Our flow research group studies how a sheet of air clings to a curved surface. We want a Coanda effect saucer: a hovering, radio-controlled craft on which air driven by propeller flows over a domed body and gives the lift. We will build and fly it ourselves.

1. Quantity: one craft a year, each changed to suit that year's experiments.
2. It must hover for at least 4 minutes on one battery charge and be able to lift a further 200 g of instruments near its centre.
3. Flying mass without instruments: no more than 2.5 kg.
4. Size: no more than 1.5 m across and 600 mm high, so that it fits our van and the laboratory's double door.
5. It must run on our existing four-cell lithium polymer packs (14.8 V, 4 Ah, 145 x 48 x 32 mm, 420 g) and draw no more than 800 W.
6. One person flies it in pitch, roll and yaw with our six-channel radio. It needs help against quick disturbances, but no programmed flight computer: students must be able to trace every control signal.
7. A bystander must be able to cut the power to the motor and the controls at a point at least 300 mm outside the propeller's tips. Loss of radio signal must stop the motor, and a low battery must give an audible warning.
8. It flies indoors and outdoors in dry, calm weather, from hard floors and mown grass. Moving surfaces must stay at least 25 mm off the ground.
9. Batteries are changed in the field without tools. The motor and electronics must come out without cutting the airframe.
10. Keep it cheap. We expect to damage it and make new pieces.

Our workshop does turning, milling, printing in several plastics, sheet cutting and forming, woodwork and electronics. Suppliers offer castings, mouldings, extrusions, springs, stock materials and hobby components.

**Design reasoning**

**1. Let the weight set the lift**

I start from a budget of 1.8 kg. Adding up the pieces in the foam we can get gives about 2.08 kg, an estimate to be weighed. I therefore size for 20.5 N, and for 22.6 N with the instruments and the 21 g that balance them.

A 14 x 7 inch propeller should pull about 36 N at full throttle. Over its 0.099 m2 disc that is 360 Pa. The air leaves through a slot 42 mm high. Taken cautiously at the bore's 185 mm radius, not at the wider mouth, its area is 0.049 m2. The guard over the inlet takes about 15 Pa of the 360. If the jet fills 0.9 of the slot and keeps 0.75 to 0.8 of its momentum over the dome, lift is 2 x 345 x 0.049 x 0.9 x 0.75 to 0.8, or 23 to 24 N. The margin is thin and shapes every choice below. For the structure I use 40 N of thrust and 0.8 N m of torque.

**2. An eight-sided dome, 1.2 m across**

A round dome needs skin curved in two directions, hence a mould, and its flaps would need curved hinges. Eight facets bend one way only and give straight hinge lines. Four facets carry flaps; the four between them are fixed skirts.

Going to the full 1.5 m would multiply the area by (1.5/1.2)2 = 1.56. The shell and frame, about 620 g, would gain 350 g, or 3.4 N. That exceeds the margin of 0.4 to 1.4 N, and the jet would be no stronger. I stay at 1.2 m.

Each facet runs flat under the duct, then turns down through 63 degrees on a 280 mm radius. The skirts curl on to 118 degrees. The skin is 1.5 mm foam; every extra half millimetre would add about 0.66 litre of it.

**3. Turn the jet inside the duct**

The air goes down the duct and must turn outward within 42 mm. With a sharp lower edge it would separate and leave part of the slot empty. Below about 0.85 filled, the craft can't lift its instruments. A flare of 25 mm radius therefore carries the bore round to the mouth.

The bore is 370 mm for a 355.6 mm propeller, a tip gap of 7.2 mm. A closer gap would lose less air, but a light foam duct needs the room.

Eight 3 mm tubes of 7075 aluminium hold the duct. They cross the slot, so they must be thin. Each ends in a printed socket astride a rib. Three stays centre the duct on the pedestal.

Without a guard, fingers could reach the blades from above. One of printed nylon, 43 g, therefore arches over the inlet, 27 mm clear of the nose nut, which stands 3 mm above the duct's top. Its slots are at most 8 mm wide and lie about 25 mm or more from the blades, too narrow for an adult's finger to go that deep unless it breaks the bars. Four strips of tape hold it to the lip and peel off by hand. At full throttle the air passes it at about 9.5 m/s, or 55 Pa. Its bars block 17% of the inlet and take about 0.27 of that: 15 Pa.

**4. Drive the propeller directly**

An outrunner of 750 rpm per volt gives 0.0127 N m per ampere above its 2 A idle current.

- Hover: 0.53 N m takes 0.53/0.0127 + 2 = 44 A.
- Full throttle: 0.62 N m takes 51 A, or 755 W.
- Motor: 0.6 N m rated, 0.66 N m peak at 54 A and 800 W. Full throttle is for short bursts.

The motor sits on a 2 mm aluminium plate, bolted to a plywood cap on two crossed webs. Thrust bends each plate arm with 10 N x 17.5 mm. At the screw hole that gives 175/5.1 = 34 MPa. Even trebled at the hole's edge, 102 MPa is below 5052-H32's fatigue strength of about 115 MPa and its yield of about 190 MPa. The webs' lower tabs have about 430 mm2 of glued face, so 40 N puts 0.09 MPa on the glue.

**5. Cancel the propeller's torque with vanes**

A second, contrary propeller would also cancel the torque. Its motor, controller and blades add 185 + 55 + 30 = 270 g, or 2.6 N. Vanes, with their pins, carriers and servos, should weigh about half of that, so 24 foam vanes stand near the rim instead. To resist 0.53 N m at about 0.49 m, each needs only 0.045 N.

The twelve above the flaps are fixed. The twelve on the skirts turn 25 degrees each way for yaw, in threes. Each pin stands just ahead of the quarter chord, so the vane trails. The jet thins to about 17 mm there, so a vane sees about 345 Pa x 108 x 17 mm = 0.63 N. Even if that acts at mid-chord, 29 mm behind the pin, three vanes need 0.06 N m. The 9 g servo and its linkage give 0.08 N m continuously.

**6. Bend the jet with four flaps**

Each facet carries about 24/8 = 3.0 N of jet. A flap fully inward turns its share through 32 degrees: 3.0 x sin 32 = 1.6 N. At mid-chord this needs 0.10 N m. A 0.3 N m servo on a 12 mm arm drives a 20 mm horn: 0.16 N m continuous and 0.5 N m at stall in mid-travel, where the leverage is least.

The hinge is a full-width tape, which also seals the joint. A spruce spar on edge spreads the horn's load. Opposite flaps move opposite ways; two servos face the other way, so one signal does this.

**7. Put wood only where loads meet**

Eight 5 mm foam ribs slide into forks on two plywood plates, 3 mm thick, with a foam drum between them. A foam floor ring ties the ribs' feet. The battery hangs under the lower plate and shifts in its straps for balance.

Beside the battery the lower plate runs on to its rim, 52 mm wide, and two straps hold the instruments under it: near the craft's axis, but clear of the battery's way out. They hang 52 mm to the right of the axis. A weight of 200 x 52/497 = 21 g, taped to the floor ring behind the left flap, balances them; it isn't in the model yet.

**8. Keep the controls traceable**

Three single-axis rate gyros sit between receiver and servos. A copper-only board shares their signals among eight servos. Gyros and board ride on a tray that slides out through the drum's window.

A toggle on a skirt opens an electronic main switch and cuts both supplies; a broken lead does the same. A 60 A fuse protects the pack. Power leads are 4 mm2. Servo leads run along the ribs, and the motor's three leads pass the crown in a grommet, with plugs.

**Making one craft**

- Skin: foam cut flat, bent warm over a form, drilled and painted with water-based acrylic.
- Ribs, floor ring and vanes: foam cut flat. Drum and duct wall: strips rolled warm.
- Duct rings, feet and flaps: routed from foam. The thin lip and flare stay on their cores until the last cut.
- Plywood: laser-cut, with tabs and slots that set the pieces' places. Small screw holes are drilled in a jig.
- Sockets, stay hub, plug block and the guard's four quarters: printed in nylon powder.
- Vane bushes, propeller adapter and nose nut: turned. Vane levers: routed from acetal. Motor plate: laser-cut aluminium. Signal board: etched and soldered.
- Tubes and spruce: sawn. Rods: bent wire, with a kink for trimming.
- Bought: motor, propeller, servos, gyros, electronics and fasteners.

**Assembly and service**

1. Wire the open battery tray. Add the drum and the deck with its controller.
2. Slide in the ribs; add sockets, floor ring and feet.
3. Build each panel with its vanes, servo and linkage, then glue it on.
4. Glue in the pedestal and bolt on the motor.
5. Lower the duct over its struts, fit the stays, then the lip.
6. Slide in the gyro tray, strap in the battery and the instruments, balance the craft and fit the propeller.
7. Glue the guard's quarters together, lower it over the lip and tape it down.

For service, the guard comes off once its four tapes are peeled. Then four bolts and three plugs free the motor. Two screws free the gyro tray. The controller comes out once two cable ties are cut, its tape pads peeled and its plugs drawn.

**Check against the brief**

1. One a year: met; no piece needs its own mould.
2. Hover: 80% of 4 Ah at 44 A, with up to 2.7 A for the controls, gives 4.1 minutes; to be tested. At the 48 + 2.7 A that the instruments' weight asks for it gives 3.8, a miss if the 4 minutes are meant loaded. The group has yet to say; if so, the craft must get lighter. Lifting 200 g: 23 to 24 N against 22.6 N, to be tested on a scale first. The instruments hang under the battery tray, beside the battery.
3. Mass: about 2.08 kg, with guard and instrument mount, against 2.5 kg, to be weighed.
4. Size: met. It is 1.20 m across, 1.28 m if all flaps stood outward, and 533 mm high with its guard, against 1.5 m and 600 mm.
5. Battery: the pack's size fits. It must give 51 + 2.7 = 54 A, or 13.5C; I assume a 20C pack, which the group must confirm. Power: at full throttle the motor takes 755 W and the controls up to 2.7 A x 14.8 V = 40 W. That makes 795 W, so close to the limit that it is to be tested. Unlimited, a freshly charged pack would miss it: it stands at 16.8 V, and even at 15.8 V under load the motor alone would take more than 51 x 15.8 = 806 W, as its current rises too. The speed controller is therefore one that limits its input power. It is set to 800 - 40 = 760 W, checked by wattmeter on a fresh pack before the first flight. A fixed throttle cap in the radio won't do: at 14.8 V it would leave only 23 to 24 x (14.8/15.8)2 = 20 to 21 N. Even with the limit, lift falls as the pack runs down. At the alarm's 3.5 V a cell it is 23 to 24 x (14/14.8)2 = 20.6 to 21.5 N: too little for the instruments. Before release the craft must lose weight, or get a motor with more rpm per volt.
6. Control: all three axes are driven and damped without code. Authority in flight is to be tested, indoors and then outdoors in calm air.
7. Stopping: met by layout, with the toggle about 380 mm outside the tips, against 300 mm. Signal loss and the alarm are to be tested before flight.
8. Ground clearance: met on a hard floor, 30 mm at the flaps' lowest point against 25 mm. On grass, feet that sink 5 mm use up the margin, so that is to be tested; if they sink deeper, they must be made taller.
9. Service: met for the battery, with straps and two plugs, and for the motor. The regulator and main switch must be unsoldered before they come out through the drum's windows. The power socket and fuse holders are glued into their tray and stay with the airframe. That is a miss: they must be screwed or clipped in instead.
10. Cost: not costed; pieces and materials are to be priced before release.

Weak spots: the lift margin, full throttle slightly above the motor's rated torque, and the wide tip gap. The guard's weight and drag come off the lift margin, so lift and hover time are to be measured with it on. How far it gives under a hand is to be tested before the propeller first turns beneath it. Its bars are weak: 5 N on the middle of one, 1 x 1.4 mm and 21 mm long between spokes, bends it with 5 x 21/8 = 13.1 N mm. That gives 13.1/0.327 = 40 MPa, close to the nylon's yield. The guard keeps out a stray finger, not a firm push. A hand pushed up through the slot can still reach the blades, so nobody may touch the duct or its guard until the toggle is off and the propeller stands still. Both hazards stay open: the bars must be made deeper, and the group must say whether that rule is enough or the slot needs a guard too.

design.py (build123d, millimetres) builds the pieces and their assembly, and ends with product, the parts list, where each made piece names the folder of its shop programs. Its other words: bodies: what moves as one, the first standing still; joins: how the copies of a body hold; joints: a tree, each at 0 in the pose drawn; loops: pins that close a linkage; cables: drawn only; order: each copy with the way it comes from, and how far; show: about six seconds of the product at work; yearly: how many are made in a year; spec: the ratings, loads, sizes and flows of such a product; drives: what moves each axis; tools: tool points with their payload; balances: it walks, flies, swims or balances. Part 1 of 3:

FILE: design.py
"""N02 Coanda effect saucer: one ducted propeller blows over an eight-sided foam dome."""
from functools import cache
from math import asin, atan, atan2, cos, degrees, pi, radians, sin, sqrt, tan

from build123d import *


# ---- Dome: the section through the middle of a facet, from the crown to the rim
FACETS = 8
HALF = 180 / FACETS
SPREAD = tan(radians(HALF))  # half a facet's width for each mm from the axis
SKIN = 1.5
SEAM = 0.05  # glue line at each edge of a panel
CROWN_Z = 330
CROWN_OPEN = 56  # the panels stop short of the pedestal
CROWN_FLAT = 262
DOME_R, DOME_SLOPE = 280, 63
WAIST = 26  # straight run down to the flap hinges
CURL_R, CURL_SLOPE = 90, 118
HEM = 28
DOME_RUN = CROWN_FLAT - CROWN_OPEN  # the runs are measured along the outside, from the crown's opening
WAIST_RUN = DOME_RUN + DOME_R * radians(DOME_SLOPE)
HINGE_RUN = WAIST_RUN + WAIST
HEM_RUN = HINGE_RUN + CURL_R * radians(CURL_SLOPE - DOME_SLOPE)
RIM_RUN = HEM_RUN + HEM
HEADING = 225  # the flap that leads in forward flight

# ---- Frame
PLY = 3
SLOT_PLAY = 0.2
M2_CLEAR, M2_SINK, NUT_FLATS = 2.2, 4.6, 4
KEEPER = (6, 9, 2)  # holds an M2 nut where no spanner fits
RIB_T, RIB_CHORD, RIB_LEG, RIB_POST = 5, 12, 21, 28
RIB_KNEE = (440, 232)  # where the lower chord meets the leg
RIB_HEEL, RIB_TAB, RIB_FORK = 14, 20, (7, 13)  # heel and tab lock each rib into the battery tray and the floor ring
RING_Z, RING_OUT, RING_IN = 47, 507, 460
RING_T, RING_CUT, RING_CUT_L = 2, 27, (310, 170)  # lightened behind the skirts and behind the flaps
FOOT_AT, FOOT_D, FOOT_WAIST, FOOT_SOLE, FOOT_KNEE = 502, 62, 46, 26, 11
FOOT_WALL = 3  # hollow, and one under each rib
DRUM_R, DRUM_T, DRUM_Z = 90, 3, 245
WINDOW_Z, WINDOW_H, WINDOW_ANGLE = 262, 50, 29
ROLL_SEAM = 0.1  # degrees left for the glue where a rolled wall closes
DECK_R, DECK_HUB, DECK_RIM, DECK_ARM = 96, 58, 86, 16
DECK_TOP = CROWN_Z - SKIN
DECK_Z = DECK_TOP - PLY
GROMMET_AT, GROMMET_HOLE, GROMMET_BORE, GROMMET_D, GROMMET_LIP = (29, -29), 20, 15, 25, 2
INLET_AT, INLET_D = 13.5, 18  # the duct's pressure blows through these onto the controller's heat sink
TRIM_SLOT = (20, 7)  # lets a screwdriver down to the yaw gyro
GYRO_TRAY, TRAY_POSTS = (186, 40), [(80, 6), (-80, -14)]  # a drawer; its two screws meet it one way round only
GYRO_TOP = WINDOW_Z + PLY
TRAY_R, TRAY_RIM, TRAY_BAR, TRAY_SHELF, TRAY_BRIDGE, TRAY_Z = 92, 84, 48, 54, 52, DRUM_Z - PLY

# ---- Duct
BORE_R, WALL_T = 185, 2
WALL_R = BORE_R + WALL_T
BELL_Z, BELL_KNEE, BELL_TOP, LIP_Z, DUCT_TOP = 372, 403, 428, 472, 502
BELL_R, BELL_KNEE_R, BELL_LAND = 204, 201, 5
BELL_T, BELL_NECK, BELL_SHOULDER = 2.5, 13, 194
FLARE_R, FLARE_RIM = 25, BELL_R - BELL_T - 2 * SEAM  # rounds the outlet, so that the jet fills the gap under the duct
WALL_Z = BELL_Z + sqrt(FLARE_R ** 2 - (BORE_R + FLARE_R - FLARE_RIM) ** 2)
LIP_R, LIP_NOSE, LIP_LAND, LIP_BLEND = 195, 3, 6.5, 10
STRUT_R, ROD_D, ROD_BORE, ROD_HOLE = 189.5, 3, 2, 3.1
TUBE_D, TUBE_BORE, TUBE_L = 4, 3.2, LIP_Z - BELL_TOP
SADDLE_L, SADDLE_H, SADDLE_CORE, SADDLE_CHEEK, SADDLE_FLOOR = 16, 24, 6, 0.8, 2  # the strut's socket, astride the rib
STRUT_Z, STRUT_IN_LIP = DECK_TOP - SADDLE_H + SADDLE_FLOOR, 12
STAY_FIRST, STAY_SLOPE, STAY_Z = 258, 14, 372  # STAY_Z: where the stays' lines cross the axis
STAY_FROM, STAY_TO = 25, 201
STAY_TURNS = [STAY_FIRST + 120 * k for k in range(3)]
GUARD_RISE, GUARD_T, GUARD_EDGE = 30, 1.4, LIP_R - 4  # arched clear of the nose nut
GUARD_BORE, GUARD_HEM = LIP_R + 0.1, (0.8, 6)  # the hem sits round the lip
GUARD_BOSS, GUARD_GAP, GUARD_BAR, GUARD_RINGS = 4, 7.5, 1, 22  # slots too narrow for a finger to reach the blades
GUARD_SPOKES = [(1, 1), (3, 2), (7, 4), (14, 8)]  # from which slot outward, and how many more in a quarter

# ---- Pedestal and propeller drive
MOTOR_Z, PLATE_T = 415, 2
CAP_Z = MOTOR_Z - PLATE_T - PLY
WEB_FOOT, WEB_SHOULDER, WEB_NECK, WEB_STEP = 45, 26, 19, 373  # half widths and the step's height
FOOT_TAB, CAP_TAB = (24, 42), (9, 19)  # from and to
HUB_R, HUB_T, HUB_BOSS, HUB_REACH = 24, 5, 7, 39
MOTOR_CROSS, BOLT_R, M3_CLEAR = 25, 30, 3.4  # motor base: four M3 on a 25 cross
MOTOR_D, MOTOR_H, MOTOR_BASE, MOTOR_FOOT, MOTOR_TUBE = 46, 39, 40, 5, 14
STATOR_D, STATOR_H, STATOR_Z, STATOR_SLOTS = 37, 18, 9, 12
BEARING = (5, 11, 5)  # 685ZZ
BEARING_Z = (1, 25)
SHAFT_D, SHAFT_OUT, SHAFT_FLAT = 5, 11, 2
ADAPTER_D, ADAPTER_H, SEAT_D, SEAT_T = 14, 11, 20, 3
GRUB_D, GRUB_L, GRUB_Z = 4, 5, 4  # M4 set screw on the shaft's flat
STUD_D, STUD_PITCH, STUD_L, RELIEF_D, RELIEF_W = 8, 1.25, 21, 6.4, 3  # propeller seat: M8 stud, 20 face
ADAPTER_BORE, BORE_FIT, BORE_DRILL = SHAFT_OUT + 0.5, 0.02, 4.8
PILOT_L, STUD_CHAMFER, NOSE_CORE = 6, 0.8, 6.8
PROP_D, PROP_PITCH, PROP_HUB, PROP_HUB_H, PROP_TURN = 355.6, 177.8, 22, 11, -21  # 14 x 7 inch
BLADE_RISE = 7
BLADE = [(13, 6), (26, 5), (34, 4), (33, 3.3), (29, 2.7), (23, 2.1), (16, 1.5), (6, 0.8)]  # chord and thickness, evenly from root to tip
AEROFOIL = [(-0.5, 0), (-0.15, 0.4), (0.2, 0.6), (0.43, 0.35), (0.5, 0), (0.4, -0.3), (0, -0.35), (-0.5, -0.1)]  # in chords and thicknesses
NOSE = [(12, 0), (12, 2.5), (7, 7), (4.5, 22), (0, 26)]  # radius, height
NOSE_THREAD, NOSE_DRILL, TOMMY_D, TOMMY_Z = 12, 14.5, 3, 20
ADAPTER_Z = MOTOR_Z + MOTOR_H
PROP_Z = ADAPTER_Z + ADAPTER_H

# ---- Flaps
FLAP_T, FLAP_L, FLAP_SLOPE, FLAP_TRAVEL = 3, 123, 70, 25
FLAP_TOP, FLAP_MID, FLAP_END, FLAP_CORNER = 212, 208, 198, 4  # half widths
HINGE_GAP, FLAP_LAND = 1.4, 0.5
TAPE_T, TAPE_LAP = 0.06, 12.5
RAIL_W, RAIL_T, RAIL_BACK = 8, 3, 7
SPAR_W, SPAR_T, SPAR_L, SPAR_AT = 2, 8, 380, 45  # on edge
HORN_HOLE, HORN_T, HORN_FOOT, HORN_SINK = (5, -19.4), 2, (5, 62), 1.5  # the hole lies 20 from the hinge
HORN_BRIDGE = 4  # plywood left over the spar
FLAP_SERVO_SLOPE, FLAP_SERVO_DEPTH, FLAP_SERVO_LEAN, FLAP_ARM = 51, 15, 2, 12
FLAP_PLATE_FROM, FLAP_PLATE_DEPTH = 46, 27
PUSHROD_D, PUSHROD_HOLE = 1.4, 1.5
RETAINER_D, RETAINER_H, RETAINER_PLAY, RETAINER_GRIP = 3, 2, 0.15, 0.2  # a silicone sleeve, stretched onto each end of a rod

# ---- Vanes
VANE_T, VANE_HALF, VANE_SLOPE, VANE_PITCH = 3, 54, 52, 132
VANE_CROWN = [(-31, 44), (-9, 51), (14, 43.5)]
VANE_FAN, VANE_TRIM, VANE_TRAVEL = 6, -10, 25
PEG_W, PEG_HOLE, PEG_PITCH, VANE_ROOT_R = 2, 3.7, 40, 283
PIVOT_SLOPE = 46  # the pin stands just ahead of the quarter chord, so that the vane trails
YAW_ROOT_R, YAW_GAP, END_PLAY = 440, 1.2, 0.2
PIN_D, PIN_HOLE, PIN_BLADE, PIN_FLAT, PIN_FLAT_W = 2.5, 2.55, 11.5, 0.75, 3  # PIN_FLAT: from the axis to the set screw's seat
BLADE_W, BLADE_T, BLADE_TAPER = 1.96 * PIN_D, 0.4 * PIN_D, 1.2 * PIN_D
PIN_UP = YAW_GAP + BLADE_TAPER + PIN_BLADE
SLIT_D, SLIT_DEPTH = 40, 15  # a saw cut in the vane's root takes the pin's blade
BUSH_FLANGE, BUSH_D, BUSH_END, BUSH_BORE, BUSH_CHAMFER = 9, 5.5, 4.5, 2.6, 0.3
BUSH_HOLE, CARRIER_HOLE = BUSH_D + 2 * SEAM, BUSH_END + 2 * SEAM
STRIP = (12, 280, 4)
CARRIER_DEPTH, CARRIER_W = 23, 8
LEVER_HUB, LEVER_H, LEVER_GRUB_L, LEVER_GRUB_Z, LEVER_HOLES, TIE_D, TIE_HOLE = 10, 7, 4, 2.8, (14, 20), 1, 1.05
YAW_ARM_HOLES = (8.5, 12)  # shorter than the levers, so that the servo's whole throw leaves the vanes clear of the dome
TIE_FROM, TIE_TO = -LEVER_HOLES[0] * sin(radians(VANE_TRIM)), VANE_PITCH - LEVER_HOLES[1] * sin(radians(VANE_FAN))  # across the facet: the holes that the servo drives
TIE_SLANT = [lever * cos(radians(turn)) - arm for lever, turn, arm in zip(LEVER_HOLES, (VANE_TRIM, VANE_FAN), YAW_ARM_HOLES)]
YAW_SERVO_AT = (TIE_FROM + TIE_TO + (TIE_SLANT[1] ** 2 - TIE_SLANT[0] ** 2) / (TIE_TO - TIE_FROM)) / 2  # here its two rods are equally long

# ---- Servos: case length and width, length over the ears, pitch of their holes, case above and below the ears
MINI = dict(length=28.5, width=12.5, ears=39, holes=34.4, up=6.8, down=19)
MICRO = dict(length=22.8, width=12.2, ears=32.3, holes=27.8, up=6.8, down=15.9)
EAR_T, EAR_HOLE, SERVO_AX, COLLAR_D, COLLAR_H, SPLINE_D, ARM_T, ARM_TOP = 2.5, 2.3, 6.1, 11.6, 4, 4.8, 1.5, 15
ARM_TIP = 2.2
ARM_MID = ARM_TOP - ARM_T / 2
LEVER_DEPTH = CARRIER_DEPTH + ARM_TOP
BUSH_TOP = YAW_GAP - END_PLAY
BUSH_STEP, BUSH_DEPTH = CARRIER_DEPTH - PLY, LEVER_DEPTH - LEVER_H - END_PLAY

# ---- Electrics, placed in the core's frame, whose x points to the leading flap
BATTERY, STRAP_W, STRAP_T, STRAP_AT = (145, 48, 32), 20, 1, 38
MOUNT_AT, MOUNT_PITCH = -52, 24  # the instruments' two straps, beside the battery
BATTERY_PAD = (50, 40, 2)
SOCKET, SOCKET_AT, SOCKET_POLES, SOCKET_SINK, PLUG_H = (21, 10, 16), (19, 67), 11, 2, 12  # XT90
MAXI = dict(body=(29.2, 8.9, 21.6), blade=(8, 0.8, 12.7), poles=16.2, holder=(34, 14, 22), at=(-17, 67))  # blade fuse, ISO 8820-3 type E
BRANCH = dict(body=(10.9, 3.8, 8.8), blade=(2.8, 0.8, 7.5), poles=8.1, holder=(14, 8, 12), at=(43, 62))  # blade fuse, ISO 8820-3 type F
MAIN, MAIN_AT, MAIN_PORT = (40, 20, 10), (-4, 40), (-8, 0, 4)  # electronic main switch, with the socket for the stop switch's lead
OUTLET, OUTLET_POLES = (16, 8, 16), 7.2  # XT60
ALARM, ALARM_AT, ALARM_HORN, BALANCE = (38, 24, 11), (0, 40), 12, (15, 5, 7)  # BALANCE: JST XH, five poles
STOP_ACROSS, STOP_PLATE, STOP_HOLE, STOP_OPENING = -195, (22, 34, 2), 6.2, 12.5  # low on the far skirt, beside a rib
TOGGLE, TOGGLE_D, TOGGLE_BUSH, TOGGLE_PIVOT, TOGGLE_LEVER, TOGGLE_THROW = (13.2, 7.9, 9.7), 6, 9, 6.9, 11, 25  # M6 x 0.75 bush
TOGGLE_TAG, TOGGLE_TAGS, TOGGLE_NUT = (0.8, 2, 4.2), (-4.7, 0), (10, 3.2)
BULLET_D, BULLET_SLEEVE, BULLET_L, BULLET_PIN, BULLET_AT = 5, 6, 12, 4, 3.9  # 4 mm bullets
BLOCK_D, BLOCK_HOLE = GROMMET_BORE + 0.6, 5.2  # the bullets' block stretches the grommet
ESC, ESC_AT, ESC_FINS = (66, 30, 11), -24, 4
ZIP_AT, ZIP_W, ZIP_T, ZIP_HEAD, ZIP_SLOT = 26, 2.5, 1, (5, 4.7, 3.6), (3, 4)  # two cable ties hold the controller
BEC = (38, 20, 9)
RECEIVER, RECEIVER_RIB, RECEIVER_Z = (22, 36, 10), 2, 292
GYRO, TRIMMERS_AT, TRIMMER_PITCH = (27, 27, 16), 6, 12
GYRO_AT = [(40, 6), (66, 0), (0, 0)]  # yaw, roll, pitch: their trimmers face the slot in the deck and two windows of the drum
PAD = (20, 14, 2)
BOARD, BOARD_AT, BOARD_HOLES, BOARD_HOLE = (64, 32, 1.6), -47, (56, 24), 2.5
SPACER_D, SPACER_H, SPACER_BORE = 5, 3, 2.4
PIN_PITCH, HEADER_PITCH, HEADER_ROW, HEADER_PIN, LEAD_PLUG_H = 2.54, 5, 3, 0.64, 14  # three-pin servo plugs
SHROUD_T, SHROUD_H, SHROUD_PLAY, KEY_BEVEL = 0.7, 8, 0.1, 0.9
PLUG_GRIP = 0.03  # the plugs' contacts are this much tight
HEADER_ORDER = [1, 2, 3, 4, 9, 6, 8, 10, 11, 7, 5]  # J1 to J11 in one row, each gyro beside its servos; every signal pin lies toward +y
HEADERS_AT = [(HEADER_PITCH * (HEADER_ORDER.index(n) - len(HEADER_ORDER) // 2), HEADER_ROW) for n in sorted(HEADER_ORDER)]
SUPPLY, SUPPLY_AT, SUPPLY_POLES, SUPPLY_HOLE, SUPPLY_PLUG_H = (10.2, 5.2, 10.7), (-14, -9), 5, 1.8, 7  # XT30
SUPPLY_PADS = [(SUPPLY_AT[0] + side * SUPPLY_POLES / 2, SUPPLY_AT[1]) for side in (-1, 1)]  # earth, 5 V
BOARD_Z = GYRO_TOP + SPACER_H
CLIP, CLIP_AT, STOP_CLIP_SLOPE = (12, 10, 4), (140, 240, 340), 40

UP = (Align.CENTER, Align.CENTER, Align.MIN)
DOWN = (Align.CENTER, Align.CENTER, Align.MAX)


def skin(run, depth=0):
    """Distance from the axis, height and slope of a facet, so far along it and so deep under its outside."""
    a, z, slope = CROWN_OPEN, CROWN_Z, 0
    for start, end, radius in ((0, DOME_RUN, 0), (DOME_RUN, WAIST_RUN, DOME_R), (WAIST_RUN, HINGE_RUN, 0), (HINGE_RUN, HEM_RUN, CURL_R), (HEM_RUN, RIM_RUN, 0)):
        step = max(0, min(run, end) - start)
        if radius:
            after = slope + step / radius
            a, z, slope = a + radius * (sin(after) - sin(slope)), z + radius * (cos(after) - cos(slope)), after
        else:
            a, z = a + step * cos(slope), z - step * sin(slope)
    return a - depth * sin(slope), z - depth * cos(slope), degrees(slope)


def run_at(slope):
    return DOME_RUN + DOME_R * radians(slope)


def on_skin(run, depth=0):
    """A frame on a facet: x downstream, y across, z out of the skin."""
    a, z, slope = skin(run, depth)
    return Pos(a, 0, z) * Rot(0, slope, 0)


def ridge(run, depth=SKIN):
    """Radius and height of the line where a rib's edge meets the panels."""
    a, z, _ = skin(run, depth)
    return (a - RIB_T / 2 * sin(radians(HALF))) / cos(radians(HALF)), z


def spot(frame, *point):
    return tuple((frame * Pos(*point)).position)


def way(frame, *direction):
    return tuple((frame * Pos(*direction)).position - frame.position)


UPRIGHT = Rot(90, 0, 0)  # stands a flat piece up: its y becomes z
CORE = Rot(0, 0, HEADING)
RIDGES = [Rot(0, 0, HALF + 45 * k) for k in range(FACETS)]
SKIRT_SIDES = [Rot(0, 0, 270 + 90 * k) for k in range(4)]
FLAP_SIDES = [Rot(0, 0, HEADING + 90 * k) for k in range(4)]
ROW = (-1, 0, 1)
VANE_SEATS = [on_skin(run_at(VANE_SLOPE)) * Pos(0, n * VANE_PITCH) * Rot(0, 0, n * VANE_FAN) for n in ROW]
PEG_SEATS = [seat * Pos(side * PEG_PITCH / 2, 0) for seat in VANE_SEATS for side in (-1, 1)]
PIVOTS = on_skin(run_at(PIVOT_SLOPE))
HINGE = on_skin(HINGE_RUN) * Pos(HINGE_GAP / 2, 0, 0) * Rot(0, FLAP_SLOPE - DOME_SLOPE, 0)
RAIL_SEAT = on_skin(HINGE_RUN - RAIL_BACK, SKIN + RAIL_T / 2)
RAIL_HALF = RAIL_SEAT.position.X * SPREAD - (RIB_T / 2 + SEAM) / cos(radians(HALF))
RAIL_MITRE, RAIL_BEVEL = (degrees(atan(SPREAD * f(radians(DOME_SLOPE)))) for f in (sin, cos))
FLAP_HANDS = (1, 1, -1, -1)  # the rear and right servos face the other way, so that one pulse moves opposite flaps opposite ways
FLAP_SERVO = {hand: on_skin(run_at(FLAP_SERVO_SLOPE), FLAP_SERVO_DEPTH) * Rot(0, FLAP_SERVO_LEAN, 0) * Plane((0, hand * ARM_MID, 0), (-1, 0, 0), (0, -hand, 0)).location
              for hand in (1, -1)}
ARM_PIN, HORN_PIN = Vector(spot(FLAP_SERVO[1], 0, FLAP_ARM, ARM_MID)), Vector(spot(HINGE, HORN_HOLE[0], 0, HORN_HOLE[1]))
PUSHROD_L = (HORN_PIN - ARM_PIN).length
INWARD = Plane((0, 0, 0), (0, -1, 0), (0, 0, -1)).location  # under the skin: z inward, y upstream
YAW_SERVO = PIVOTS * Pos(0, YAW_SERVO_AT, -CARRIER_DEPTH) * INWARD
YAW_VANES = [PIVOTS * Pos(0, n * VANE_PITCH) * Rot(0, 0, n * VANE_FAN or VANE_TRIM) for n in ROW]
FIRST, MIDDLE, LAST = ([Vector(spot(vane * Pos(0, 0, -CARRIER_DEPTH) * INWARD, 0, r, ARM_MID)) for r in LEVER_HOLES] for vane in YAW_VANES)  # the levers' holes
DRIVER = [Vector(spot(YAW_SERVO, 0, r, ARM_MID)) for r in YAW_ARM_HOLES]  # the holes of the servo's arm
SHORT_TIE_L, LONG_TIE_L = (MIDDLE[0] - DRIVER[0]).length, (FIRST[1] - MIDDLE[1]).length
STOP_RUN = WAIST_RUN + WAIST / 2
STOP = on_skin(STOP_RUN) * Pos(0, STOP_ACROSS)
STAYS = [Rot(0, 0, turn) * Pos(0, 0, STAY_Z) * Rot(0, 90 - STAY_SLOPE, 0) for turn in STAY_TURNS]  # z along the stay
WALL_SEAT = Pos(0, 0, WALL_Z) * Rot(0, 0, 90 + HALF)  # its seam lies behind a strut


def ear_holes(servo):
    return [(SERVO_AX - servo["length"] / 2 + side * servo["holes"] / 2, 0) for side in (-1, 1)]


def servo_window(servo):
    with BuildSketch() as window:
        with Locations((SERVO_AX - servo["length"] / 2, 0)):
            Rectangle(servo["length"] + 0.5, servo["width"] + 0.5)
        with Locations(*ear_holes(servo)):
            Circle(M2_CLEAR / 2)
    return window.sketch


# ---------------------------------------------------------------- dome


def panel_blank(curled):
    """One gore, its edges square to the sheet, as it lies on the building form."""
    point = lambda run: skin(run, SKIN)[:2]
    end = RIM_RUN if curled else HINGE_RUN
    with BuildPart() as form:
        with BuildSketch(Plane.XZ):
            with BuildLine():
                Line(point(0), point(DOME_RUN))
                RadiusArc(point(DOME_RUN), point(WAIST_RUN), DOME_R - SKIN)
                Line(point(WAIST_RUN), point(HINGE_RUN))
                if curled:
                    RadiusArc(point(HINGE_RUN), point(HEM_RUN), CURL_R - SKIN)
                    Line(point(HEM_RUN), point(RIM_RUN))
                Polyline(point(end), (CROWN_OPEN, point(end)[1]), point(0))
            make_face()
        extrude(amount=DOME_R, both=True)
        with BuildSketch():
            far = 2 * DOME_R
            Polygon((SEAM / SPREAD, 0), (far, SEAM - far * SPREAD), (far, far * SPREAD - SEAM), align=None)
        extrude(amount=CROWN_Z, mode=Mode.INTERSECT)
    covered = [f for f in form.faces() if abs(f.normal_at().Y) < 0.5 and f.normal_at().X > -0.5 and f.normal_at().Z > -0.9]
    with BuildPart() as panel:
        thicken(covered, amount=SKIN)
        with PolarLocations(STRUT_R, 2, -HALF, 4 * HALF):
            Cylinder(TUBE_BORE / 2, CROWN_Z, align=UP, mode=Mode.SUBTRACT)
    return panel.part


def make_skirt_panel():
    blank = panel_blank(curled=True)
    with BuildPart() as panel:
        add(blank)
        with Locations(*[PIVOTS * Pos(0, n * VANE_PITCH) for n in ROW]):
            Cylinder(BUSH_HOLE / 2, 4 * SKIN, mode=Mode.SUBTRACT)
    return panel.part


def make_switch_panel():
    """The far skirt panel, with an opening for the stop switch."""
    blank = make_skirt_panel()
    with BuildPart() as panel:
        add(blank)
        with Locations(STOP):
            Cylinder(STOP_OPENING / 2, 4 * SKIN, mode=Mode.SUBTRACT)
    return panel.part


def make_switch_plate():
    with BuildPart() as plate:
        with BuildSketch():
            RectangleRounded(*STOP_PLATE[:2], 2)
            Circle(STOP_HOLE / 2, mode=Mode.SUBTRACT)
        extrude(amount=STOP_PLATE[2])
    return plate.part


def make_flap_panel():
    blank = panel_blank(curled=False)
    with BuildPart() as panel:
        add(blank)
        with Locations(*PEG_SEATS):
            Cylinder(PEG_HOLE / 2, 4 * SKIN, mode=Mode.SUBTRACT)
    return panel.part


def make_rib():
    heel = RING_Z + RING_T  # the sole spans its foot from rim to rim
    toe = RIM_RUN - (heel - skin(RIM_RUN, SKIN)[1]) / sin(radians(CURL_SLOPE))
    shoulder = [run_at(DOME_SLOPE * k / 8) for k in range(9)]
    curl = [HINGE_RUN + (HEM_RUN - HINGE_RUN) * k / 4 for k in range(5)]
    chord = lambda r: DRUM_Z + RIB_CHORD + (RIB_KNEE[1] - DRUM_Z) * (r - DRUM_R) / (RIB_KNEE[0] - DRUM_R)
    inner, outer, under = STRUT_R - RIB_POST / 2, STRUT_R + RIB_POST / 2, SKIN + RIB_CHORD
    with BuildPart() as rib:
        with BuildSketch():
            with BuildLine():
                Polyline(RIB_KNEE, (TRAY_R + RIB_HEEL, DRUM_Z), (TRAY_R + RIB_HEEL - PLY, TRAY_Z), (TRAY_R + SLOT_PLAY, TRAY_Z), (TRAY_R + SLOT_PLAY, DRUM_Z),
                         (DRUM_R, DRUM_Z), (DRUM_R, DECK_Z), (DECK_R + SLOT_PLAY, DECK_Z), (DECK_R + SLOT_PLAY, DECK_TOP), ridge(DOME_RUN))
                for runs in (shoulder, curl):
                    for k in range(0, len(runs) - 1, 2):
                        ThreePointArc(*[ridge(run) for run in runs[k:k + 3]])
                Line(ridge(WAIST_RUN), ridge(HINGE_RUN))
                Polyline(ridge(HEM_RUN), ridge(toe), (FOOT_AT - FOOT_D / 2, heel), ridge(HEM_RUN - WAIST, SKIN + RIB_LEG))
                ThreePointArc(ridge(HEM_RUN - WAIST, SKIN + RIB_LEG), ridge(WAIST_RUN, SKIN + RIB_LEG), RIB_KNEE)
            make_face()
            with BuildSketch(mode=Mode.SUBTRACT) as bays:
                root = DRUM_R + RIB_CHORD
                Polygon((root, chord(root)), (inner, chord(inner)), (inner, CROWN_Z - under), (root, CROWN_Z - under), align=None)
                Polygon((outer, chord(outer)), (RIB_KNEE[0], chord(RIB_KNEE[0])),
                        *[ridge(run, under) for run in shoulder[4::-2]], (outer, CROWN_Z - under), align=None)
                fillet(bays.vertices(), 8)
            with Locations((FOOT_AT, heel)):
                Rectangle(RIB_TAB, 2 * RING_T)
            with Locations((STRUT_R, DECK_TOP)):
                Rectangle(SADDLE_CORE + SLOT_PLAY, 2 * SADDLE_H, mode=Mode.SUBTRACT)
        extrude(amount=RIB_T / 2, both=True)
    return rib.part


def make_strut_socket():
    """Drops into the rib's slot; its cheeks are glued to both faces of the rib, and its top to the skin."""
    gap = RIB_T + SLOT_PLAY
    with BuildPart() as socket:
        with BuildSketch():
            Rectangle(SADDLE_L, gap + 2 * SADDLE_CHEEK)
            Rectangle(SADDLE_L, gap, mode=Mode.SUBTRACT)
            Rectangle(SADDLE_CORE, gap)
        extrude(amount=-SADDLE_H)
        CounterSinkHole(TUBE_BORE / 2, TUBE_BORE / 2 + 0.4, SADDLE_H - SADDLE_FLOOR, counter_sink_angle=90)
    return socket.part


def rib_forks(radius):
    """Eight forks round a plate's rim, which set the ribs at 45 degrees."""
    reach, width = RIB_FORK
    with BuildSketch() as forks:
        with PolarLocations(radius + reach / 2 - 1, FACETS, HALF):
            Rectangle(reach + 2, width)
        with PolarLocations(radius + reach, FACETS, HALF):
            Rectangle(2 * reach, RIB_T + SLOT_PLAY, mode=Mode.SUBTRACT)
    return forks.sketch


def make_floor_ring():
    with BuildPart() as ring:
        with BuildSketch():
            RegularPolygon(RING_OUT, FACETS, major_radius=False, rotation=HALF)
            RegularPolygon(RING_IN, FACETS, major_radius=False, rotation=HALF, mode=Mode.SUBTRACT)
            for turn, length in zip((0, 2 * HALF), RING_CUT_L):
                with PolarLocations(RING_IN, 4, turn):
                    SlotOverall(length, 2 * RING_CUT, rotation=90, mode=Mode.SUBTRACT)
            with PolarLocations(FOOT_AT, FACETS, HALF):
                Circle(FOOT_D / 2)
                Rectangle(RIB_TAB + SLOT_PLAY, RIB_T + SLOT_PLAY, mode=Mode.SUBTRACT)
        extrude(amount=RING_T)
    return ring.part


def foot_section():
    """Half section of a foot: a hollow bowl."""
    with BuildSketch() as section:
        for less, mode in ((0, Mode.ADD), (FOOT_WALL, Mode.SUBTRACT)):
            with BuildLine():
                side = Line((FOOT_D / 2 - less, RING_Z), (FOOT_WAIST / 2 - less, FOOT_KNEE))
                TangentArc(side @ 1, (FOOT_SOLE / 2, less), tangent=side % 1)
                Polyline((FOOT_SOLE / 2, less), (0, less), (0, RING_Z), side @ 0)
            make_face(mode=mode)
    return section.sketch


def turned(section):
    with BuildPart() as piece:
        with BuildSketch(Plane.XZ):
            add(section)
        revolve(axis=Axis.Z)
    return piece.part


def make_foot():
    return turned(foot_section())


# ---------------------------------------------------------------- core


def rolled_wall(radius, thickness, height):
    """A sheet rolled to a ring, its seam toward +x."""
    with BuildPart() as wall:
        with BuildSketch(Plane.XZ):
            with Locations((radius - thickness / 2, height / 2)):
                Rectangle(thickness, height)
        revolve(axis=Axis.Z, revolution_arc=360 - ROLL_SEAM)
    return wall.part


DRUM_WINDOWS = [30 + 45 * k for k in range(FACETS)]  # degrees from the seam to each window's middle


def make_core_drum():
    wall = rolled_wall(DRUM_R, DRUM_T, DECK_Z - DRUM_Z)
    with BuildPart() as drum:
        add(wall)
        with BuildSketch(Plane.XY.offset(WINDOW_Z - DRUM_Z)):
            for turn in DRUM_WINDOWS:
                Polygon((0, 0), *[spot(Rot(0, 0, turn + side * WINDOW_ANGLE / 2), DECK_R, 0)[:2] for side in (-1, 1)], align=None)
            Circle(DRUM_R / 2, mode=Mode.SUBTRACT)
        extrude(amount=WINDOW_H, mode=Mode.SUBTRACT)
    return drum.part


def tab_slots(tab):
    with BuildSketch() as slots:
        with PolarLocations(sum(tab) / 2, 4):
            Rectangle(tab[1] - tab[0] + SLOT_PLAY, PLY + SLOT_PLAY)
    return slots.sketch


def make_crown_deck():
    slots, forks = tab_slots(FOOT_TAB), rib_forks(DECK_R)
    with BuildPart() as deck:
        with BuildSketch():
            Circle(DECK_R)
            add(forks)
            Circle(DECK_RIM, mode=Mode.SUBTRACT)
            Circle(DECK_HUB)
            with PolarLocations((DECK_HUB + DECK_RIM) / 2, 4):
                Rectangle(DECK_R - DECK_HUB, DECK_ARM)
            add(slots, mode=Mode.SUBTRACT)
            with Locations(GROMMET_AT):
                Circle(GROMMET_HOLE / 2, mode=Mode.SUBTRACT)
                Rectangle(GROMMET_D, GROMMET_HOLE - 1, -45, (Align.MIN, Align.CENTER), Mode.SUBTRACT)  # the grommet snaps in from the side
            with Locations((ESC_AT, 0)):
                with GridLocations(0, 2 * INLET_AT, 1, 2):
                    Circle(INLET_D / 2, mode=Mode.SUBTRACT)
                with GridLocations(ESC[1] + ZIP_SLOT[0], 2 * ZIP_AT, 2, 2):
                    Rectangle(*ZIP_SLOT, mode=Mode.SUBTRACT)
            with Locations(GYRO_AT[0]), Locations((0, TRIMMERS_AT)):
                SlotOverall(*TRIM_SLOT, mode=Mode.SUBTRACT)
        extrude(amount=PLY)
    return deck.part


def make_gyro_tray():
    with BuildPart() as tray:
        with BuildSketch():
            RectangleRounded(*GYRO_TRAY, 2)
            with Locations((BOARD_AT, 0)):
                RectangleRounded(BOARD_HOLES[0] - 10, BOARD_HOLES[1], 8, mode=Mode.SUBTRACT)
                with GridLocations(*BOARD_HOLES, 2, 2):
                    Circle(M2_CLEAR / 2, mode=Mode.SUBTRACT)
            with Locations(*TRAY_POSTS):
                Circle(M2_CLEAR / 2, mode=Mode.SUBTRACT)
        extrude(amount=PLY)
    return tray.part


def make_tray_post():
    return rod(SPACER_D, WINDOW_Z - DRUM_Z, SPACER_BORE)


def make_nut_keeper():
    """A hexagonal pocket, open toward +x, where the servo stands."""
    with BuildPart() as keeper:
        with BuildSketch():
            with Locations((KEEPER[1] / 2 - KEEPER[0], 0)):
                RectangleRounded(*KEEPER[:2], 1)
            RegularPolygon((NUT_FLATS + SLOT_PLAY) / 2, 6, major_radius=False, rotation=30, mode=Mode.SUBTRACT)
        extrude(amount=KEEPER[2])
    return keeper.part


def make_battery_tray():
    """A bar for the battery, a shelf on the rim that takes the push on plug and fuses, and a bridge between them for the main switch.
    The bridge runs on to the far rim, where the instruments hang."""
    forks = rib_forks(TRAY_R)
    with BuildPart() as tray:
        with BuildSketch():
            Circle(TRAY_R)
            add(forks)
            with BuildSketch(mode=Mode.SUBTRACT):
                Circle(TRAY_RIM)
                Rectangle(2 * TRAY_R, TRAY_BAR, mode=Mode.SUBTRACT)
                with Locations((0, TRAY_SHELF + TRAY_R / 2)):
                    Rectangle(2 * TRAY_R, TRAY_R, mode=Mode.SUBTRACT)
                with Locations((0, -TRAY_R / 2)):
                    Rectangle(TRAY_BRIDGE, TRAY_R, mode=Mode.SUBTRACT)
            SlotOverall(2 * TRAY_RIM - 16, TRAY_BAR - 20, mode=Mode.SUBTRACT)
            with Locations((0, (TRAY_SHELF - TRAY_BAR / 2) / 2)):
                Rectangle(TRAY_BRIDGE, TRAY_SHELF + TRAY_BAR / 2)
            for at, (width, depth, _) in ((SOCKET_AT, SOCKET), *((fuse["at"], fuse["holder"]) for fuse in (MAXI, BRANCH))):
                with Locations(at):
                    Rectangle(width + SLOT_PLAY, depth + SLOT_PLAY, mode=Mode.SUBTRACT)
        extrude(amount=PLY)
        with Locations(*[Location((*at, 0), (180, 0, 0)) for at in TRAY_POSTS]):
            CounterSinkHole(M2_CLEAR / 2, M2_SINK / 2, counter_sink_angle=90)
    return tray.part


def pedestal_web(slot_up):
    """Two of these cross, half slotted into each other."""
    half = [(0, DECK_TOP), (FOOT_TAB[0], DECK_TOP), (FOOT_TAB[0], DECK_Z), (FOOT_TAB[1], DECK_Z), (FOOT_TAB[1], DECK_TOP), (WEB_FOOT, DECK_TOP),
            (WEB_SHOULDER, WEB_STEP), (WEB_NECK, WEB_STEP), (CAP_TAB[1], CAP_Z + PLY), (CAP_TAB[0], CAP_Z + PLY), (CAP_TAB[0], CAP_Z), (0, CAP_Z)]
    with BuildPart() as web:
        with BuildSketch():
            Polygon(*half, align=None)
            mirror(about=Plane.YZ)
            with Locations((0, CAP_Z if slot_up else DECK_TOP)):
                Rectangle(PLY + SLOT_PLAY, CAP_Z - DECK_TOP + SLOT_PLAY, mode=Mode.SUBTRACT)
            with Locations(*[(side * WEB_NECK, DECK_TOP + 19) for side in (-1, 1)]):
                Circle(10, mode=Mode.SUBTRACT)
        extrude(amount=PLY / 2, both=True)
    return web.part


def make_lower_web():
    return pedestal_web(slot_up=True)


def make_upper_web():
    return pedestal_web(slot_up=False)


def motor_cross(hub, screw_hole):
    with BuildSketch() as cross:
        Circle(hub)
        for turn in (45, -45):
            SlotCenterToCenter(2 * BOLT_R, 11, rotation=turn)
        Circle(4.5, mode=Mode.SUBTRACT)  # the shaft's end turns here
        with PolarLocations(BOLT_R, 4, 45):
            Circle(M3_CLEAR / 2, mode=Mode.SUBTRACT)
        with PolarLocations(MOTOR_CROSS / 2, 4, 45):
            Circle(screw_hole / 2, mode=Mode.SUBTRACT)
    return cross.sketch


def make_pedestal_cap():
    cross, slots = motor_cross(HUB_R, 6.5), tab_slots(CAP_TAB)
    with BuildPart() as cap:
        with BuildSketch():
            add(cross)
            add(slots, mode=Mode.SUBTRACT)
        extrude(amount=PLY)
    return cap.part


def make_motor_plate():
    cross = motor_cross(MOTOR_CROSS / 2, M3_CLEAR)
    with BuildPart() as plate:
        extrude(cross, amount=PLATE_T)
    return plate.part


HUB_SOCKETS = [Pos(0, 0, -WEB_STEP) * CORE.inverse() * stay for stay in STAYS]


def make_stay_hub():
    with BuildPart() as hub:
        Cylinder(HUB_R, HUB_T, align=UP)
        with Locations(*[socket * Pos(0, 0, WEB_NECK + 1) for socket in HUB_SOCKETS]):
            Cylinder(HUB_BOSS / 2, HUB_REACH - WEB_NECK - 1, align=UP)
        with BuildSketch():
            for turn in (0, 90):
                Rectangle(2 * WEB_NECK + 2 * SLOT_PLAY, PLY + 2 * SLOT_PLAY, rotation=turn)
            with PolarLocations(12.5, 4, 45):
                Circle(5)
        extrude(amount=3 * HUB_T, mode=Mode.SUBTRACT)
        with Locations(*[socket * Pos(0, 0, STAY_FROM) for socket in HUB_SOCKETS]):
            Cylinder(ROD_HOLE / 2 + 0.05, HUB_REACH, align=UP, mode=Mode.SUBTRACT)
    return hub.part


# ---------------------------------------------------------------- duct


def lip_section():
    with BuildSketch() as section:
        with BuildLine():
            Polyline((BORE_R, LIP_Z + 4), (BORE_R, LIP_Z), (BORE_R + LIP_LAND, LIP_Z))
            TangentArc((LIP_R, LIP_Z + LIP_BLEND), (BORE_R + LIP_LAND, LIP_Z), tangent=(0, -1))
            Line((LIP_R, LIP_Z + LIP_BLEND), (LIP_R, DUCT_TOP - LIP_NOSE))
            nose = CenterArc((LIP_R - LIP_NOSE, DUCT_TOP - LIP_NOSE), LIP_NOSE, 0, 160)
            TangentArc((BORE_R, LIP_Z + 4), nose @ 1, tangent=(0, 1))
        make_face()
    return section.sketch


def make_duct_lip():
    ring = turned(lip_section())
    with BuildPart() as lip:
        add(ring)
        with Locations((0, 0, LIP_Z)), PolarLocations(STRUT_R, FACETS, HALF):
            Cylinder(ROD_HOLE / 2, STRUT_IN_LIP, align=UP, mode=Mode.SUBTRACT)
    return lip.part


def bell_section():
    """A thin shell that grips the wall at its top and stands off it below."""
    shoulder = (BELL_SHOULDER, BELL_TOP - BELL_NECK)  # struts and stays pass through this collar
    with BuildSketch() as section:
        with BuildLine():
            Polyline(shoulder, (WALL_R, BELL_TOP - BELL_NECK), (WALL_R, BELL_TOP), (WALL_R + BELL_LAND, BELL_TOP), (BELL_KNEE_R, BELL_KNEE))
            RadiusArc((BELL_KNEE_R, BELL_KNEE), (BELL_R, BELL_Z + 8), 80)
            Polyline((BELL_R, BELL_Z + 8), (BELL_R, BELL_Z), (BELL_R - BELL_T, BELL_Z))
            TangentArc((BELL_R - BELL_T, BELL_Z), shoulder, tangent=(0, 1))  # hollow underneath
        make_face()
    return section.sketch


def make_duct_bell():
    ring = turned(bell_section())
    with BuildPart() as bell:
        add(ring)
        with Locations((0, 0, BELL_Z)), PolarLocations(STRUT_R, FACETS, HALF):
            Cylinder(ROD_HOLE / 2, BELL_TOP - BELL_Z, align=UP, mode=Mode.SUBTRACT)
        with Locations(*STAYS):
            Cylinder(ROD_HOLE / 2, 2 * BELL_R, align=UP, mode=Mode.SUBTRACT)
    return bell.part


def flare_section():
    """Carries the bore round from the wall's foot to the bell's mouth."""
    with BuildSketch() as section:
        with Locations((BORE_R + FLARE_R, WALL_Z)):
            Circle(FLARE_R)
            Circle(FLARE_R - WALL_T, mode=Mode.SUBTRACT)
        with Locations((FLARE_RIM, WALL_Z)):
            Rectangle(FLARE_R, FLARE_R, align=Align.MAX, mode=Mode.INTERSECT)
    return section.sketch


def make_duct_flare():
    ring = turned(flare_section())
    with BuildPart() as flare:
        add(ring)
        with Locations((0, 0, BELL_Z)), PolarLocations(STRUT_R, FACETS, HALF):
            Cylinder(ROD_HOLE / 2, FLARE_R, align=UP, mode=Mode.SUBTRACT)
    return flare.part


def make_duct_wall():
    ring = rolled_wall(WALL_R, WALL_T, LIP_Z - WALL_Z)
    with BuildPart() as wall:
        add(ring)
        with Locations(*[WALL_SEAT.inverse() * stay for stay in STAYS]):
            Cylinder(ROD_HOLE / 2, BELL_R, align=UP, mode=Mode.SUBTRACT)
    return wall.part


def guard_slots():
    """The slots of one quarter; more spokes join in as the rings widen."""
    slot = lambda k: GUARD_BOSS + k * (GUARD_GAP + GUARD_BAR)
    with BuildSketch() as slots:
        for k in reversed(range(GUARD_RINGS)):
            Circle(slot(k) + GUARD_GAP)
            Circle(slot(k), mode=Mode.SUBTRACT)
        with Locations((0, GUARD_BAR)):
            Rectangle(2 * LIP_R, LIP_R + GUARD_BAR, align=(Align.CENTER, Align.MAX), mode=Mode.SUBTRACT)
        with Locations((GUARD_BAR, 0)):
            Rectangle(LIP_R + GUARD_BAR, 2 * LIP_R, align=(Align.MAX, Align.CENTER), mode=Mode.SUBTRACT)
        for k, more in GUARD_SPOKES:
            with PolarLocations(slot(k) - GUARD_BAR / 2, more, 45 / more, 90):
                Rectangle(LIP_R, GUARD_BAR, align=(Align.MIN, Align.CENTER), mode=Mode.SUBTRACT)
    return slots.sketch


def make_guard_quarter():
    """A quarter of the shallow dome over the inlet; it rests on the lip's nose."""
    slots, top, rim, hem = guard_slots(), DUCT_TOP + GUARD_RISE, GUARD_BORE + GUARD_HEM[0], DUCT_TOP - GUARD_HEM[1]
    with BuildPart() as quarter:
        with BuildSketch(Plane.XZ):
            with BuildLine():
                TangentArc((0, top), (GUARD_EDGE, DUCT_TOP), tangent=(1, 0))
                Polyline((GUARD_EDGE, DUCT_TOP), (GUARD_BORE, DUCT_TOP), (GUARD_BORE, hem), (rim, hem),
                         (rim, DUCT_TOP + GUARD_T), (GUARD_EDGE, DUCT_TOP + GUARD_T))
                TangentArc((0, top + GUARD_T), (GUARD_EDGE, DUCT_TOP + GUARD_T), tangent=(1, 0))
                Line((0, top + GUARD_T), (0, top))
            make_face()
        revolve(axis=Axis.Z, revolution_arc=90)
        extrude(slots, amount=2 * DUCT_TOP, mode=Mode.SUBTRACT)
    return quarter.part


def make_guard_tape():
    """Holds the guard's hem to the lip and peels off by hand."""
    rim, hem = GUARD_BORE + GUARD_HEM[0], DUCT_TOP - GUARD_HEM[1]
    with BuildPart() as tape:
        with BuildSketch(Plane.XZ):
            Polygon((rim, DUCT_TOP), (rim, hem), (LIP_R, hem), (LIP_R, hem - TAPE_LAP), (LIP_R + TAPE_T, hem - TAPE_LAP),
                    (LIP_R + TAPE_T, hem - TAPE_T), (rim + TAPE_T, hem - TAPE_T), (rim + TAPE_T, DUCT_TOP), align=None)
        revolve(axis=Axis.Z, revolution_arc=degrees(2 * TAPE_LAP / LIP_R))
    return tape.part


def rod(d, length, bore=0):
    with BuildPart() as piece:
        with BuildSketch():
            Circle(d / 2)
            if bore:
                Circle(bore / 2, mode=Mode.SUBTRACT)
        extrude(amount=length)
    return piece.part


def make_strut():
    return rod(ROD_D, LIP_Z + STRUT_IN_LIP - STRUT_Z, ROD_BORE)


def make_stay():
    return rod(ROD_D, STAY_TO - STAY_FROM, ROD_BORE)


def make_strut_tube():
    return rod(TUBE_D, TUBE_L, TUBE_BORE)


# ---------------------------------------------------------------- flaps


def flap_outline():
    with BuildSketch() as outline:
        with BuildLine():
            for side in (-1, 1):
                ThreePointArc((HINGE_GAP / 2, side * FLAP_TOP), (FLAP_L / 2, side * FLAP_MID), (FLAP_L, side * FLAP_END))
            Line((HINGE_GAP / 2, -FLAP_TOP), (HINGE_GAP / 2, FLAP_TOP))
            Line((FLAP_L, -FLAP_END), (FLAP_L, FLAP_END))
        make_face()
        fillet(outline.vertices().group_by(Axis.X)[-1], FLAP_CORNER)
    return outline.sketch


def make_flap():
    outline = flap_outline()
    with BuildPart() as flap:
        extrude(outline, amount=FLAP_T, dir=(0, 0, -1))
        with BuildSketch(Plane.XZ):  # bevelled behind the hinge, to swing inward
            Polygon((HINGE_GAP / 2, -FLAP_LAND), (HINGE_GAP / 2, -FLAP_T), (HINGE_GAP / 2 + FLAP_T - FLAP_LAND, -FLAP_T), align=None)
        extrude(amount=FLAP_TOP, both=True, mode=Mode.SUBTRACT)
        with BuildSketch(Plane.XY.offset(-FLAP_T)):  # blind slot for the horn
            with Locations((sum(HORN_FOOT) / 2, 0)):
                SlotCenterToCenter(HORN_FOOT[1] - HORN_FOOT[0], HORN_T + 2 * SEAM)
        extrude(amount=HORN_SINK, mode=Mode.SUBTRACT)
    return flap.part


def make_hinge_tape():
    kink = radians(FLAP_SLOPE - DOME_SLOPE)
    end = (-TAPE_LAP * cos(kink), -TAPE_LAP * sin(kink))
    with BuildPart() as tape:
        with BuildSketch(Plane.XZ):
            Polygon(end, (0, 0), (TAPE_LAP, 0), (TAPE_LAP, TAPE_T), (0, TAPE_T), (end[0], end[1] + TAPE_T), align=None)
        extrude(amount=FLAP_TOP - 2, both=True)
    return tape.part


def make_hinge_rail():
    with BuildPart() as rail:
        Box(RAIL_W, 2 * RAIL_HALF + 20, RAIL_T)
        for side in (-1, 1):
            split(bisect_by=Plane((0, side * RAIL_HALF, 0), z_dir=(tan(radians(RAIL_BEVEL)), -side, tan(radians(RAIL_MITRE)))))
    return rail.part


def make_flap_spar():
    with BuildPart() as spar:
        Box(SPAR_W, SPAR_L, SPAR_T, align=DOWN)
    return spar.part


def make_flap_horn():
    """Reaches from the hinge over the spar, which spreads its load along the flap."""
    (start, end), (x, y), ridge_z = HORN_FOOT, HORN_HOLE, -FLAP_T - SPAR_T - HORN_BRIDGE
    with BuildPart() as horn:
        with BuildSketch():
            Polygon((end, HORN_SINK - FLAP_T), (start, HORN_SINK - FLAP_T), (start, -FLAP_T - 2), (x - 2, y + 2), (x + 2, y - 2),
                    (SPAR_AT + HORN_BRIDGE, ridge_z), (end, -FLAP_T - 2), align=None)
            with Locations((SPAR_AT, 0)):
                Rectangle(SPAR_W + SLOT_PLAY, 2 * (FLAP_T + SPAR_T), mode=Mode.SUBTRACT)
            with Locations(HORN_HOLE):
                Circle(3.5)
                Circle(PUSHROD_HOLE / 2, mode=Mode.SUBTRACT)
        extrude(amount=HORN_T / 2, both=True)
    return horn.part


def make_flap_servo_plate():
    """Stands on edge under the skin and laps over the hinge rail. Its frame is the front servo's."""
    point = lambda run, depth: spot(FLAP_SERVO[1].inverse() * on_skin(run, depth), 0, 0, 0)[:2]
    start, end, window = run_at(FLAP_PLATE_FROM), HINGE_RUN - RAIL_BACK - RAIL_W / 2, servo_window(MINI)
    with BuildPart() as plate:
        with BuildSketch():
            with BuildLine():
                ThreePointArc(point(start, SKIN), point(run_at(FLAP_SERVO_SLOPE), SKIN), point(WAIST_RUN, SKIN))
                Polyline(point(WAIST_RUN, SKIN), point(end, SKIN), point(end, SKIN + RAIL_T), point(end + RAIL_W, SKIN + RAIL_T),
                         point(end + RAIL_W, SKIN + 2 * RAIL_T), point(run_at(FLAP_SERVO_SLOPE + 7), FLAP_PLATE_DEPTH),
                         point(start, FLAP_PLATE_DEPTH), point(start, SKIN))
            make_face()
            add(window, mode=Mode.SUBTRACT)
        extrude(amount=PLY, dir=(0, 0, -1))
    return plate.part


def link_sizes(d):
    """Radius of the bends, height of the run over the lever's middle, length of the legs under it, and depth of the kink."""
    return 2 * d, 3 * d, HORN_T / 2 + RETAINER_H + 0.5, 4 * d


def wire_link(d, length):
    """Spring wire whose straight legs, at x = 0 and x = length, drop through two levers. Pliers open or close the kink to trim its length."""
    radius, rise, leg, kink = link_sizes(d)
    with BuildPart() as link:
        with BuildLine() as path:
            FilletPolyline((0, 0, -leg), (0, 0, rise), (length / 2 - kink, 0, rise), (length / 2, 0, rise - kink), (length / 2 + kink, 0, rise),
                           (length, 0, rise), (length, 0, -leg), radius=radius)
        with BuildSketch(Plane.XY.offset(-leg)):
            Circle(d / 2)
        sweep(path=path.wire())
    return link.part


def make_pushrod():
    return wire_link(PUSHROD_D, PUSHROD_L)


def make_pushrod_retainer():
    return rod(RETAINER_D, RETAINER_H, PUSHROD_D - RETAINER_GRIP)


# ---------------------------------------------------------------- vanes


def vane_outline():
    """The fin above the skin, which it cuts at x = -VANE_HALF and VANE_HALF."""
    drop = VANE_HALF ** 2 / (2 * DOME_R) + 0.5
    with BuildSketch() as outline:
        with BuildLine():
            crown = ThreePointArc(*VANE_CROWN)
            TangentArc(crown @ 0, (-VANE_HALF, -drop), tangent=-(crown % 0))
            TangentArc(crown @ 1, (VANE_HALF, -drop), tangent=crown % 1)
            Line((-VANE_HALF, -drop), (VANE_HALF, -drop))
        make_face()
    return outline.sketch


def make_fixed_vane():
    outline = vane_outline()
    with BuildPart() as vane:
        with BuildSketch():
            add(outline)
            with Locations((0, -VANE_ROOT_R)):
                Circle(VANE_ROOT_R + SEAM / 2, mode=Mode.SUBTRACT)
            with GridLocations(PEG_PITCH, 0, 2, 1):
                Rectangle(PEG_W, 2 * SKIN + 1)
        extrude(amount=VANE_T / 2, both=True)
    return vane.part


def make_yaw_vane():
    """Its root stands clear of the dome at every angle."""
    outline = Pos(0, -DOME_R) * Rot(0, 0, PIVOT_SLOPE - VANE_SLOPE) * Pos(0, DOME_R) * vane_outline()
    with BuildPart() as vane:
        with BuildSketch():
            add(outline)
            with Locations((0, YAW_GAP - YAW_ROOT_R)):
                Circle(YAW_ROOT_R, mode=Mode.SUBTRACT)
            Rectangle(BLADE_W + 2 * SEAM, 2 * (YAW_GAP + BLADE_TAPER), mode=Mode.SUBTRACT)  # room for the blade's neck
        extrude(amount=VANE_T / 2, both=True)
        with Locations((0, YAW_GAP + SLIT_DEPTH - SLIT_D / 2)):
            Cylinder(SLIT_D / 2, BLADE_T, mode=Mode.SUBTRACT)
    return vane.part


def make_vane_pin():
    """Its top is hammered to a blade, and a flat square to that clocks the lever."""
    with BuildPart() as pin:
        with BuildSketch(Plane.XY.offset(-LEVER_DEPTH)):
            Circle(PIN_D / 2)
        extrude(amount=LEVER_DEPTH + YAW_GAP)
        with BuildSketch(Plane.XY.offset(YAW_GAP)):
            Circle(PIN_D / 2)
        with BuildSketch(Plane.XY.offset(PIN_UP - PIN_BLADE)):
            Rectangle(BLADE_W, BLADE_T)
        loft()
        with Locations((0, 0, PIN_UP)):
            Box(BLADE_W, BLADE_T, PIN_BLADE, align=DOWN)
        with Locations((PIN_FLAT + PIN_D / 2, 0, LEVER_H - LEVER_DEPTH - LEVER_GRUB_Z)):
            Box(PIN_D, PIN_D, PIN_FLAT_W, mode=Mode.SUBTRACT)
    return pin.part


def make_vane_bush():
    """Its flange stops on the skin and sets the vane's gap; its shoulder stops the carrier."""
    with BuildPart() as bush:
        Cylinder(BUSH_FLANGE / 2, BUSH_TOP, align=UP)
        Cylinder(BUSH_D / 2, BUSH_STEP, align=DOWN)
        Cylinder(BUSH_END / 2, BUSH_DEPTH, align=DOWN)
        chamfer(bush.edges().group_by(Axis.Z)[0], BUSH_CHAMFER)
        Cylinder(BUSH_BORE / 2, 2 * BUSH_DEPTH, mode=Mode.SUBTRACT)
    return bush.part


def arm_outline(holes, hole_d):
    with BuildSketch() as arm:
        Polygon((3, 0), (ARM_TIP, holes[-1]), (-ARM_TIP, holes[-1]), (-3, 0), align=None)
        with Locations((0, holes[-1])):
            Circle(ARM_TIP)
        with Locations(*[(0, r) for r in holes]):
            Circle(hole_d / 2, mode=Mode.SUBTRACT)
    return arm.sketch


def lever_outline():
    lean = asin((LEVER_HUB / 2 - ARM_TIP) / LEVER_HOLES[-1])
    flank = [(r * cos(lean), y + r * sin(lean)) for r, y in ((LEVER_HUB / 2, 0), (ARM_TIP, LEVER_HOLES[-1]))]
    with BuildSketch() as lever:
        Circle(LEVER_HUB / 2)
        Polygon(*flank, *[(-x, y) for x, y in flank[::-1]], align=None)
        with Locations((0, LEVER_HOLES[-1])):
            Circle(ARM_TIP)
        with Locations(*[(0, r) for r in LEVER_HOLES]):
            Circle(TIE_HOLE / 2, mode=Mode.SUBTRACT)
    return lever.sketch

def make_vane_lever():
    arm = lever_outline()
    with BuildPart() as lever:
        Cylinder(LEVER_HUB / 2, LEVER_H, align=UP)
        with BuildSketch(Plane.XY.offset(LEVER_H - ARM_T)):
            add(arm)
        extrude(amount=ARM_T)
        Cylinder(PIN_HOLE / 2, LEVER_H, align=UP, mode=Mode.SUBTRACT)
        with Locations(Location((0, 0, LEVER_GRUB_Z), (90, 0, 0))):
            Cylinder(1, LEVER_HUB, align=UP, mode=Mode.SUBTRACT)  # M2
    return lever.part


def make_vane_strip():
    with BuildPart() as strip:
        with BuildSketch():
            RectangleRounded(*STRIP[:2], 3)
            with GridLocations(0, VANE_PITCH, 1, 3):
                Circle(BUSH_HOLE / 2, mode=Mode.SUBTRACT)
        extrude(amount=-STRIP[2])
    return strip.part


def make_vane_carrier():
    """Ties the three bushes and carries their servo. Its frame is the servo's."""
    window = servo_window(MICRO)
    with BuildPart() as carrier:
        with BuildSketch():
            with Locations((YAW_SERVO_AT, 0)):
                SlotCenterToCenter(2 * VANE_PITCH, CARRIER_W)
                with GridLocations(VANE_PITCH, 0, 3, 1):
                    Circle(CARRIER_W / 2 + 1.5)
                    Circle(CARRIER_HOLE / 2, mode=Mode.SUBTRACT)
            with Locations((SERVO_AX - MICRO["length"] / 2, 0)):
                RectangleRounded(MICRO["ears"] + 6, MICRO["width"] + 8, 5)
            add(window, mode=Mode.SUBTRACT)
        extrude(amount=-PLY)
    return carrier.part


def make_long_tie_rod():
    return wire_link(TIE_D, LONG_TIE_L)


def make_short_tie_rod():
    return wire_link(TIE_D, SHORT_TIE_L)


def make_tie_rod_retainer():
    return rod(RETAINER_D, RETAINER_H, TIE_D - RETAINER_GRIP)


# ---------------------------------------------------------------- propeller drive


def make_motor_base():
    with BuildPart() as base:
        Cylinder(MOTOR_BASE / 2, MOTOR_FOOT, align=UP)
        Cylinder(MOTOR_TUBE / 2, BEARING_Z[1] + BEARING[2], align=UP)
        with Locations((MOTOR_BASE / 2 - 1, 0)):
            Box(6, 16, MOTOR_FOOT, align=UP)  # the three leads leave here
        with PolarLocations(MOTOR_CROSS / 2, 4, 45):
            Cylinder(1.5, MOTOR_FOOT, align=UP, mode=Mode.SUBTRACT)
        with PolarLocations(14, 3, 90, 270):
            Cylinder(3.5, MOTOR_FOOT, align=UP, mode=Mode.SUBTRACT)
        Cylinder(BEARING[1] / 2 - 1, MOTOR_H, align=UP, mode=Mode.SUBTRACT)
        Cylinder(BEARING[1] / 2, BEARING_Z[0] + BEARING[2], align=UP, mode=Mode.SUBTRACT)
        with Locations((0, 0, BEARING_Z[1])):
            Cylinder(BEARING[1] / 2, BEARING[2], align=UP, mode=Mode.SUBTRACT)
    return base.part


def make_motor_stator():
    with BuildPart() as stator:
        with Locations((0, 0, STATOR_Z + STATOR_H / 2)):
            Cylinder(STATOR_D / 2, STATOR_H)
            Cylinder(STATOR_D / 2 - 2, STATOR_H + 5)  # the coils stand out at both ends
            Cylinder(MOTOR_TUBE / 2, MOTOR_H, mode=Mode.SUBTRACT)
            with PolarLocations(STATOR_D * 0.42, STATOR_SLOTS):
                Box(STATOR_D * 0.3, 1.5, MOTOR_H, mode=Mode.SUBTRACT)
    return stator.part


def make_motor_bearing():
    with BuildPart() as bearing:
        Cylinder(BEARING[1] / 2, BEARING[2], align=UP)
        Cylinder(BEARING[0] / 2 + 0.02, BEARING[2], align=UP, mode=Mode.SUBTRACT)
        for z in (0, BEARING[2]):  # shields
            with BuildSketch(Plane.XY.offset(z)):
                Circle(BEARING[1] / 2 - 0.8)
                Circle(BEARING[0] / 2 + 1, mode=Mode.SUBTRACT)
            extrude(amount=0.3, both=True, mode=Mode.SUBTRACT)
    return bearing.part
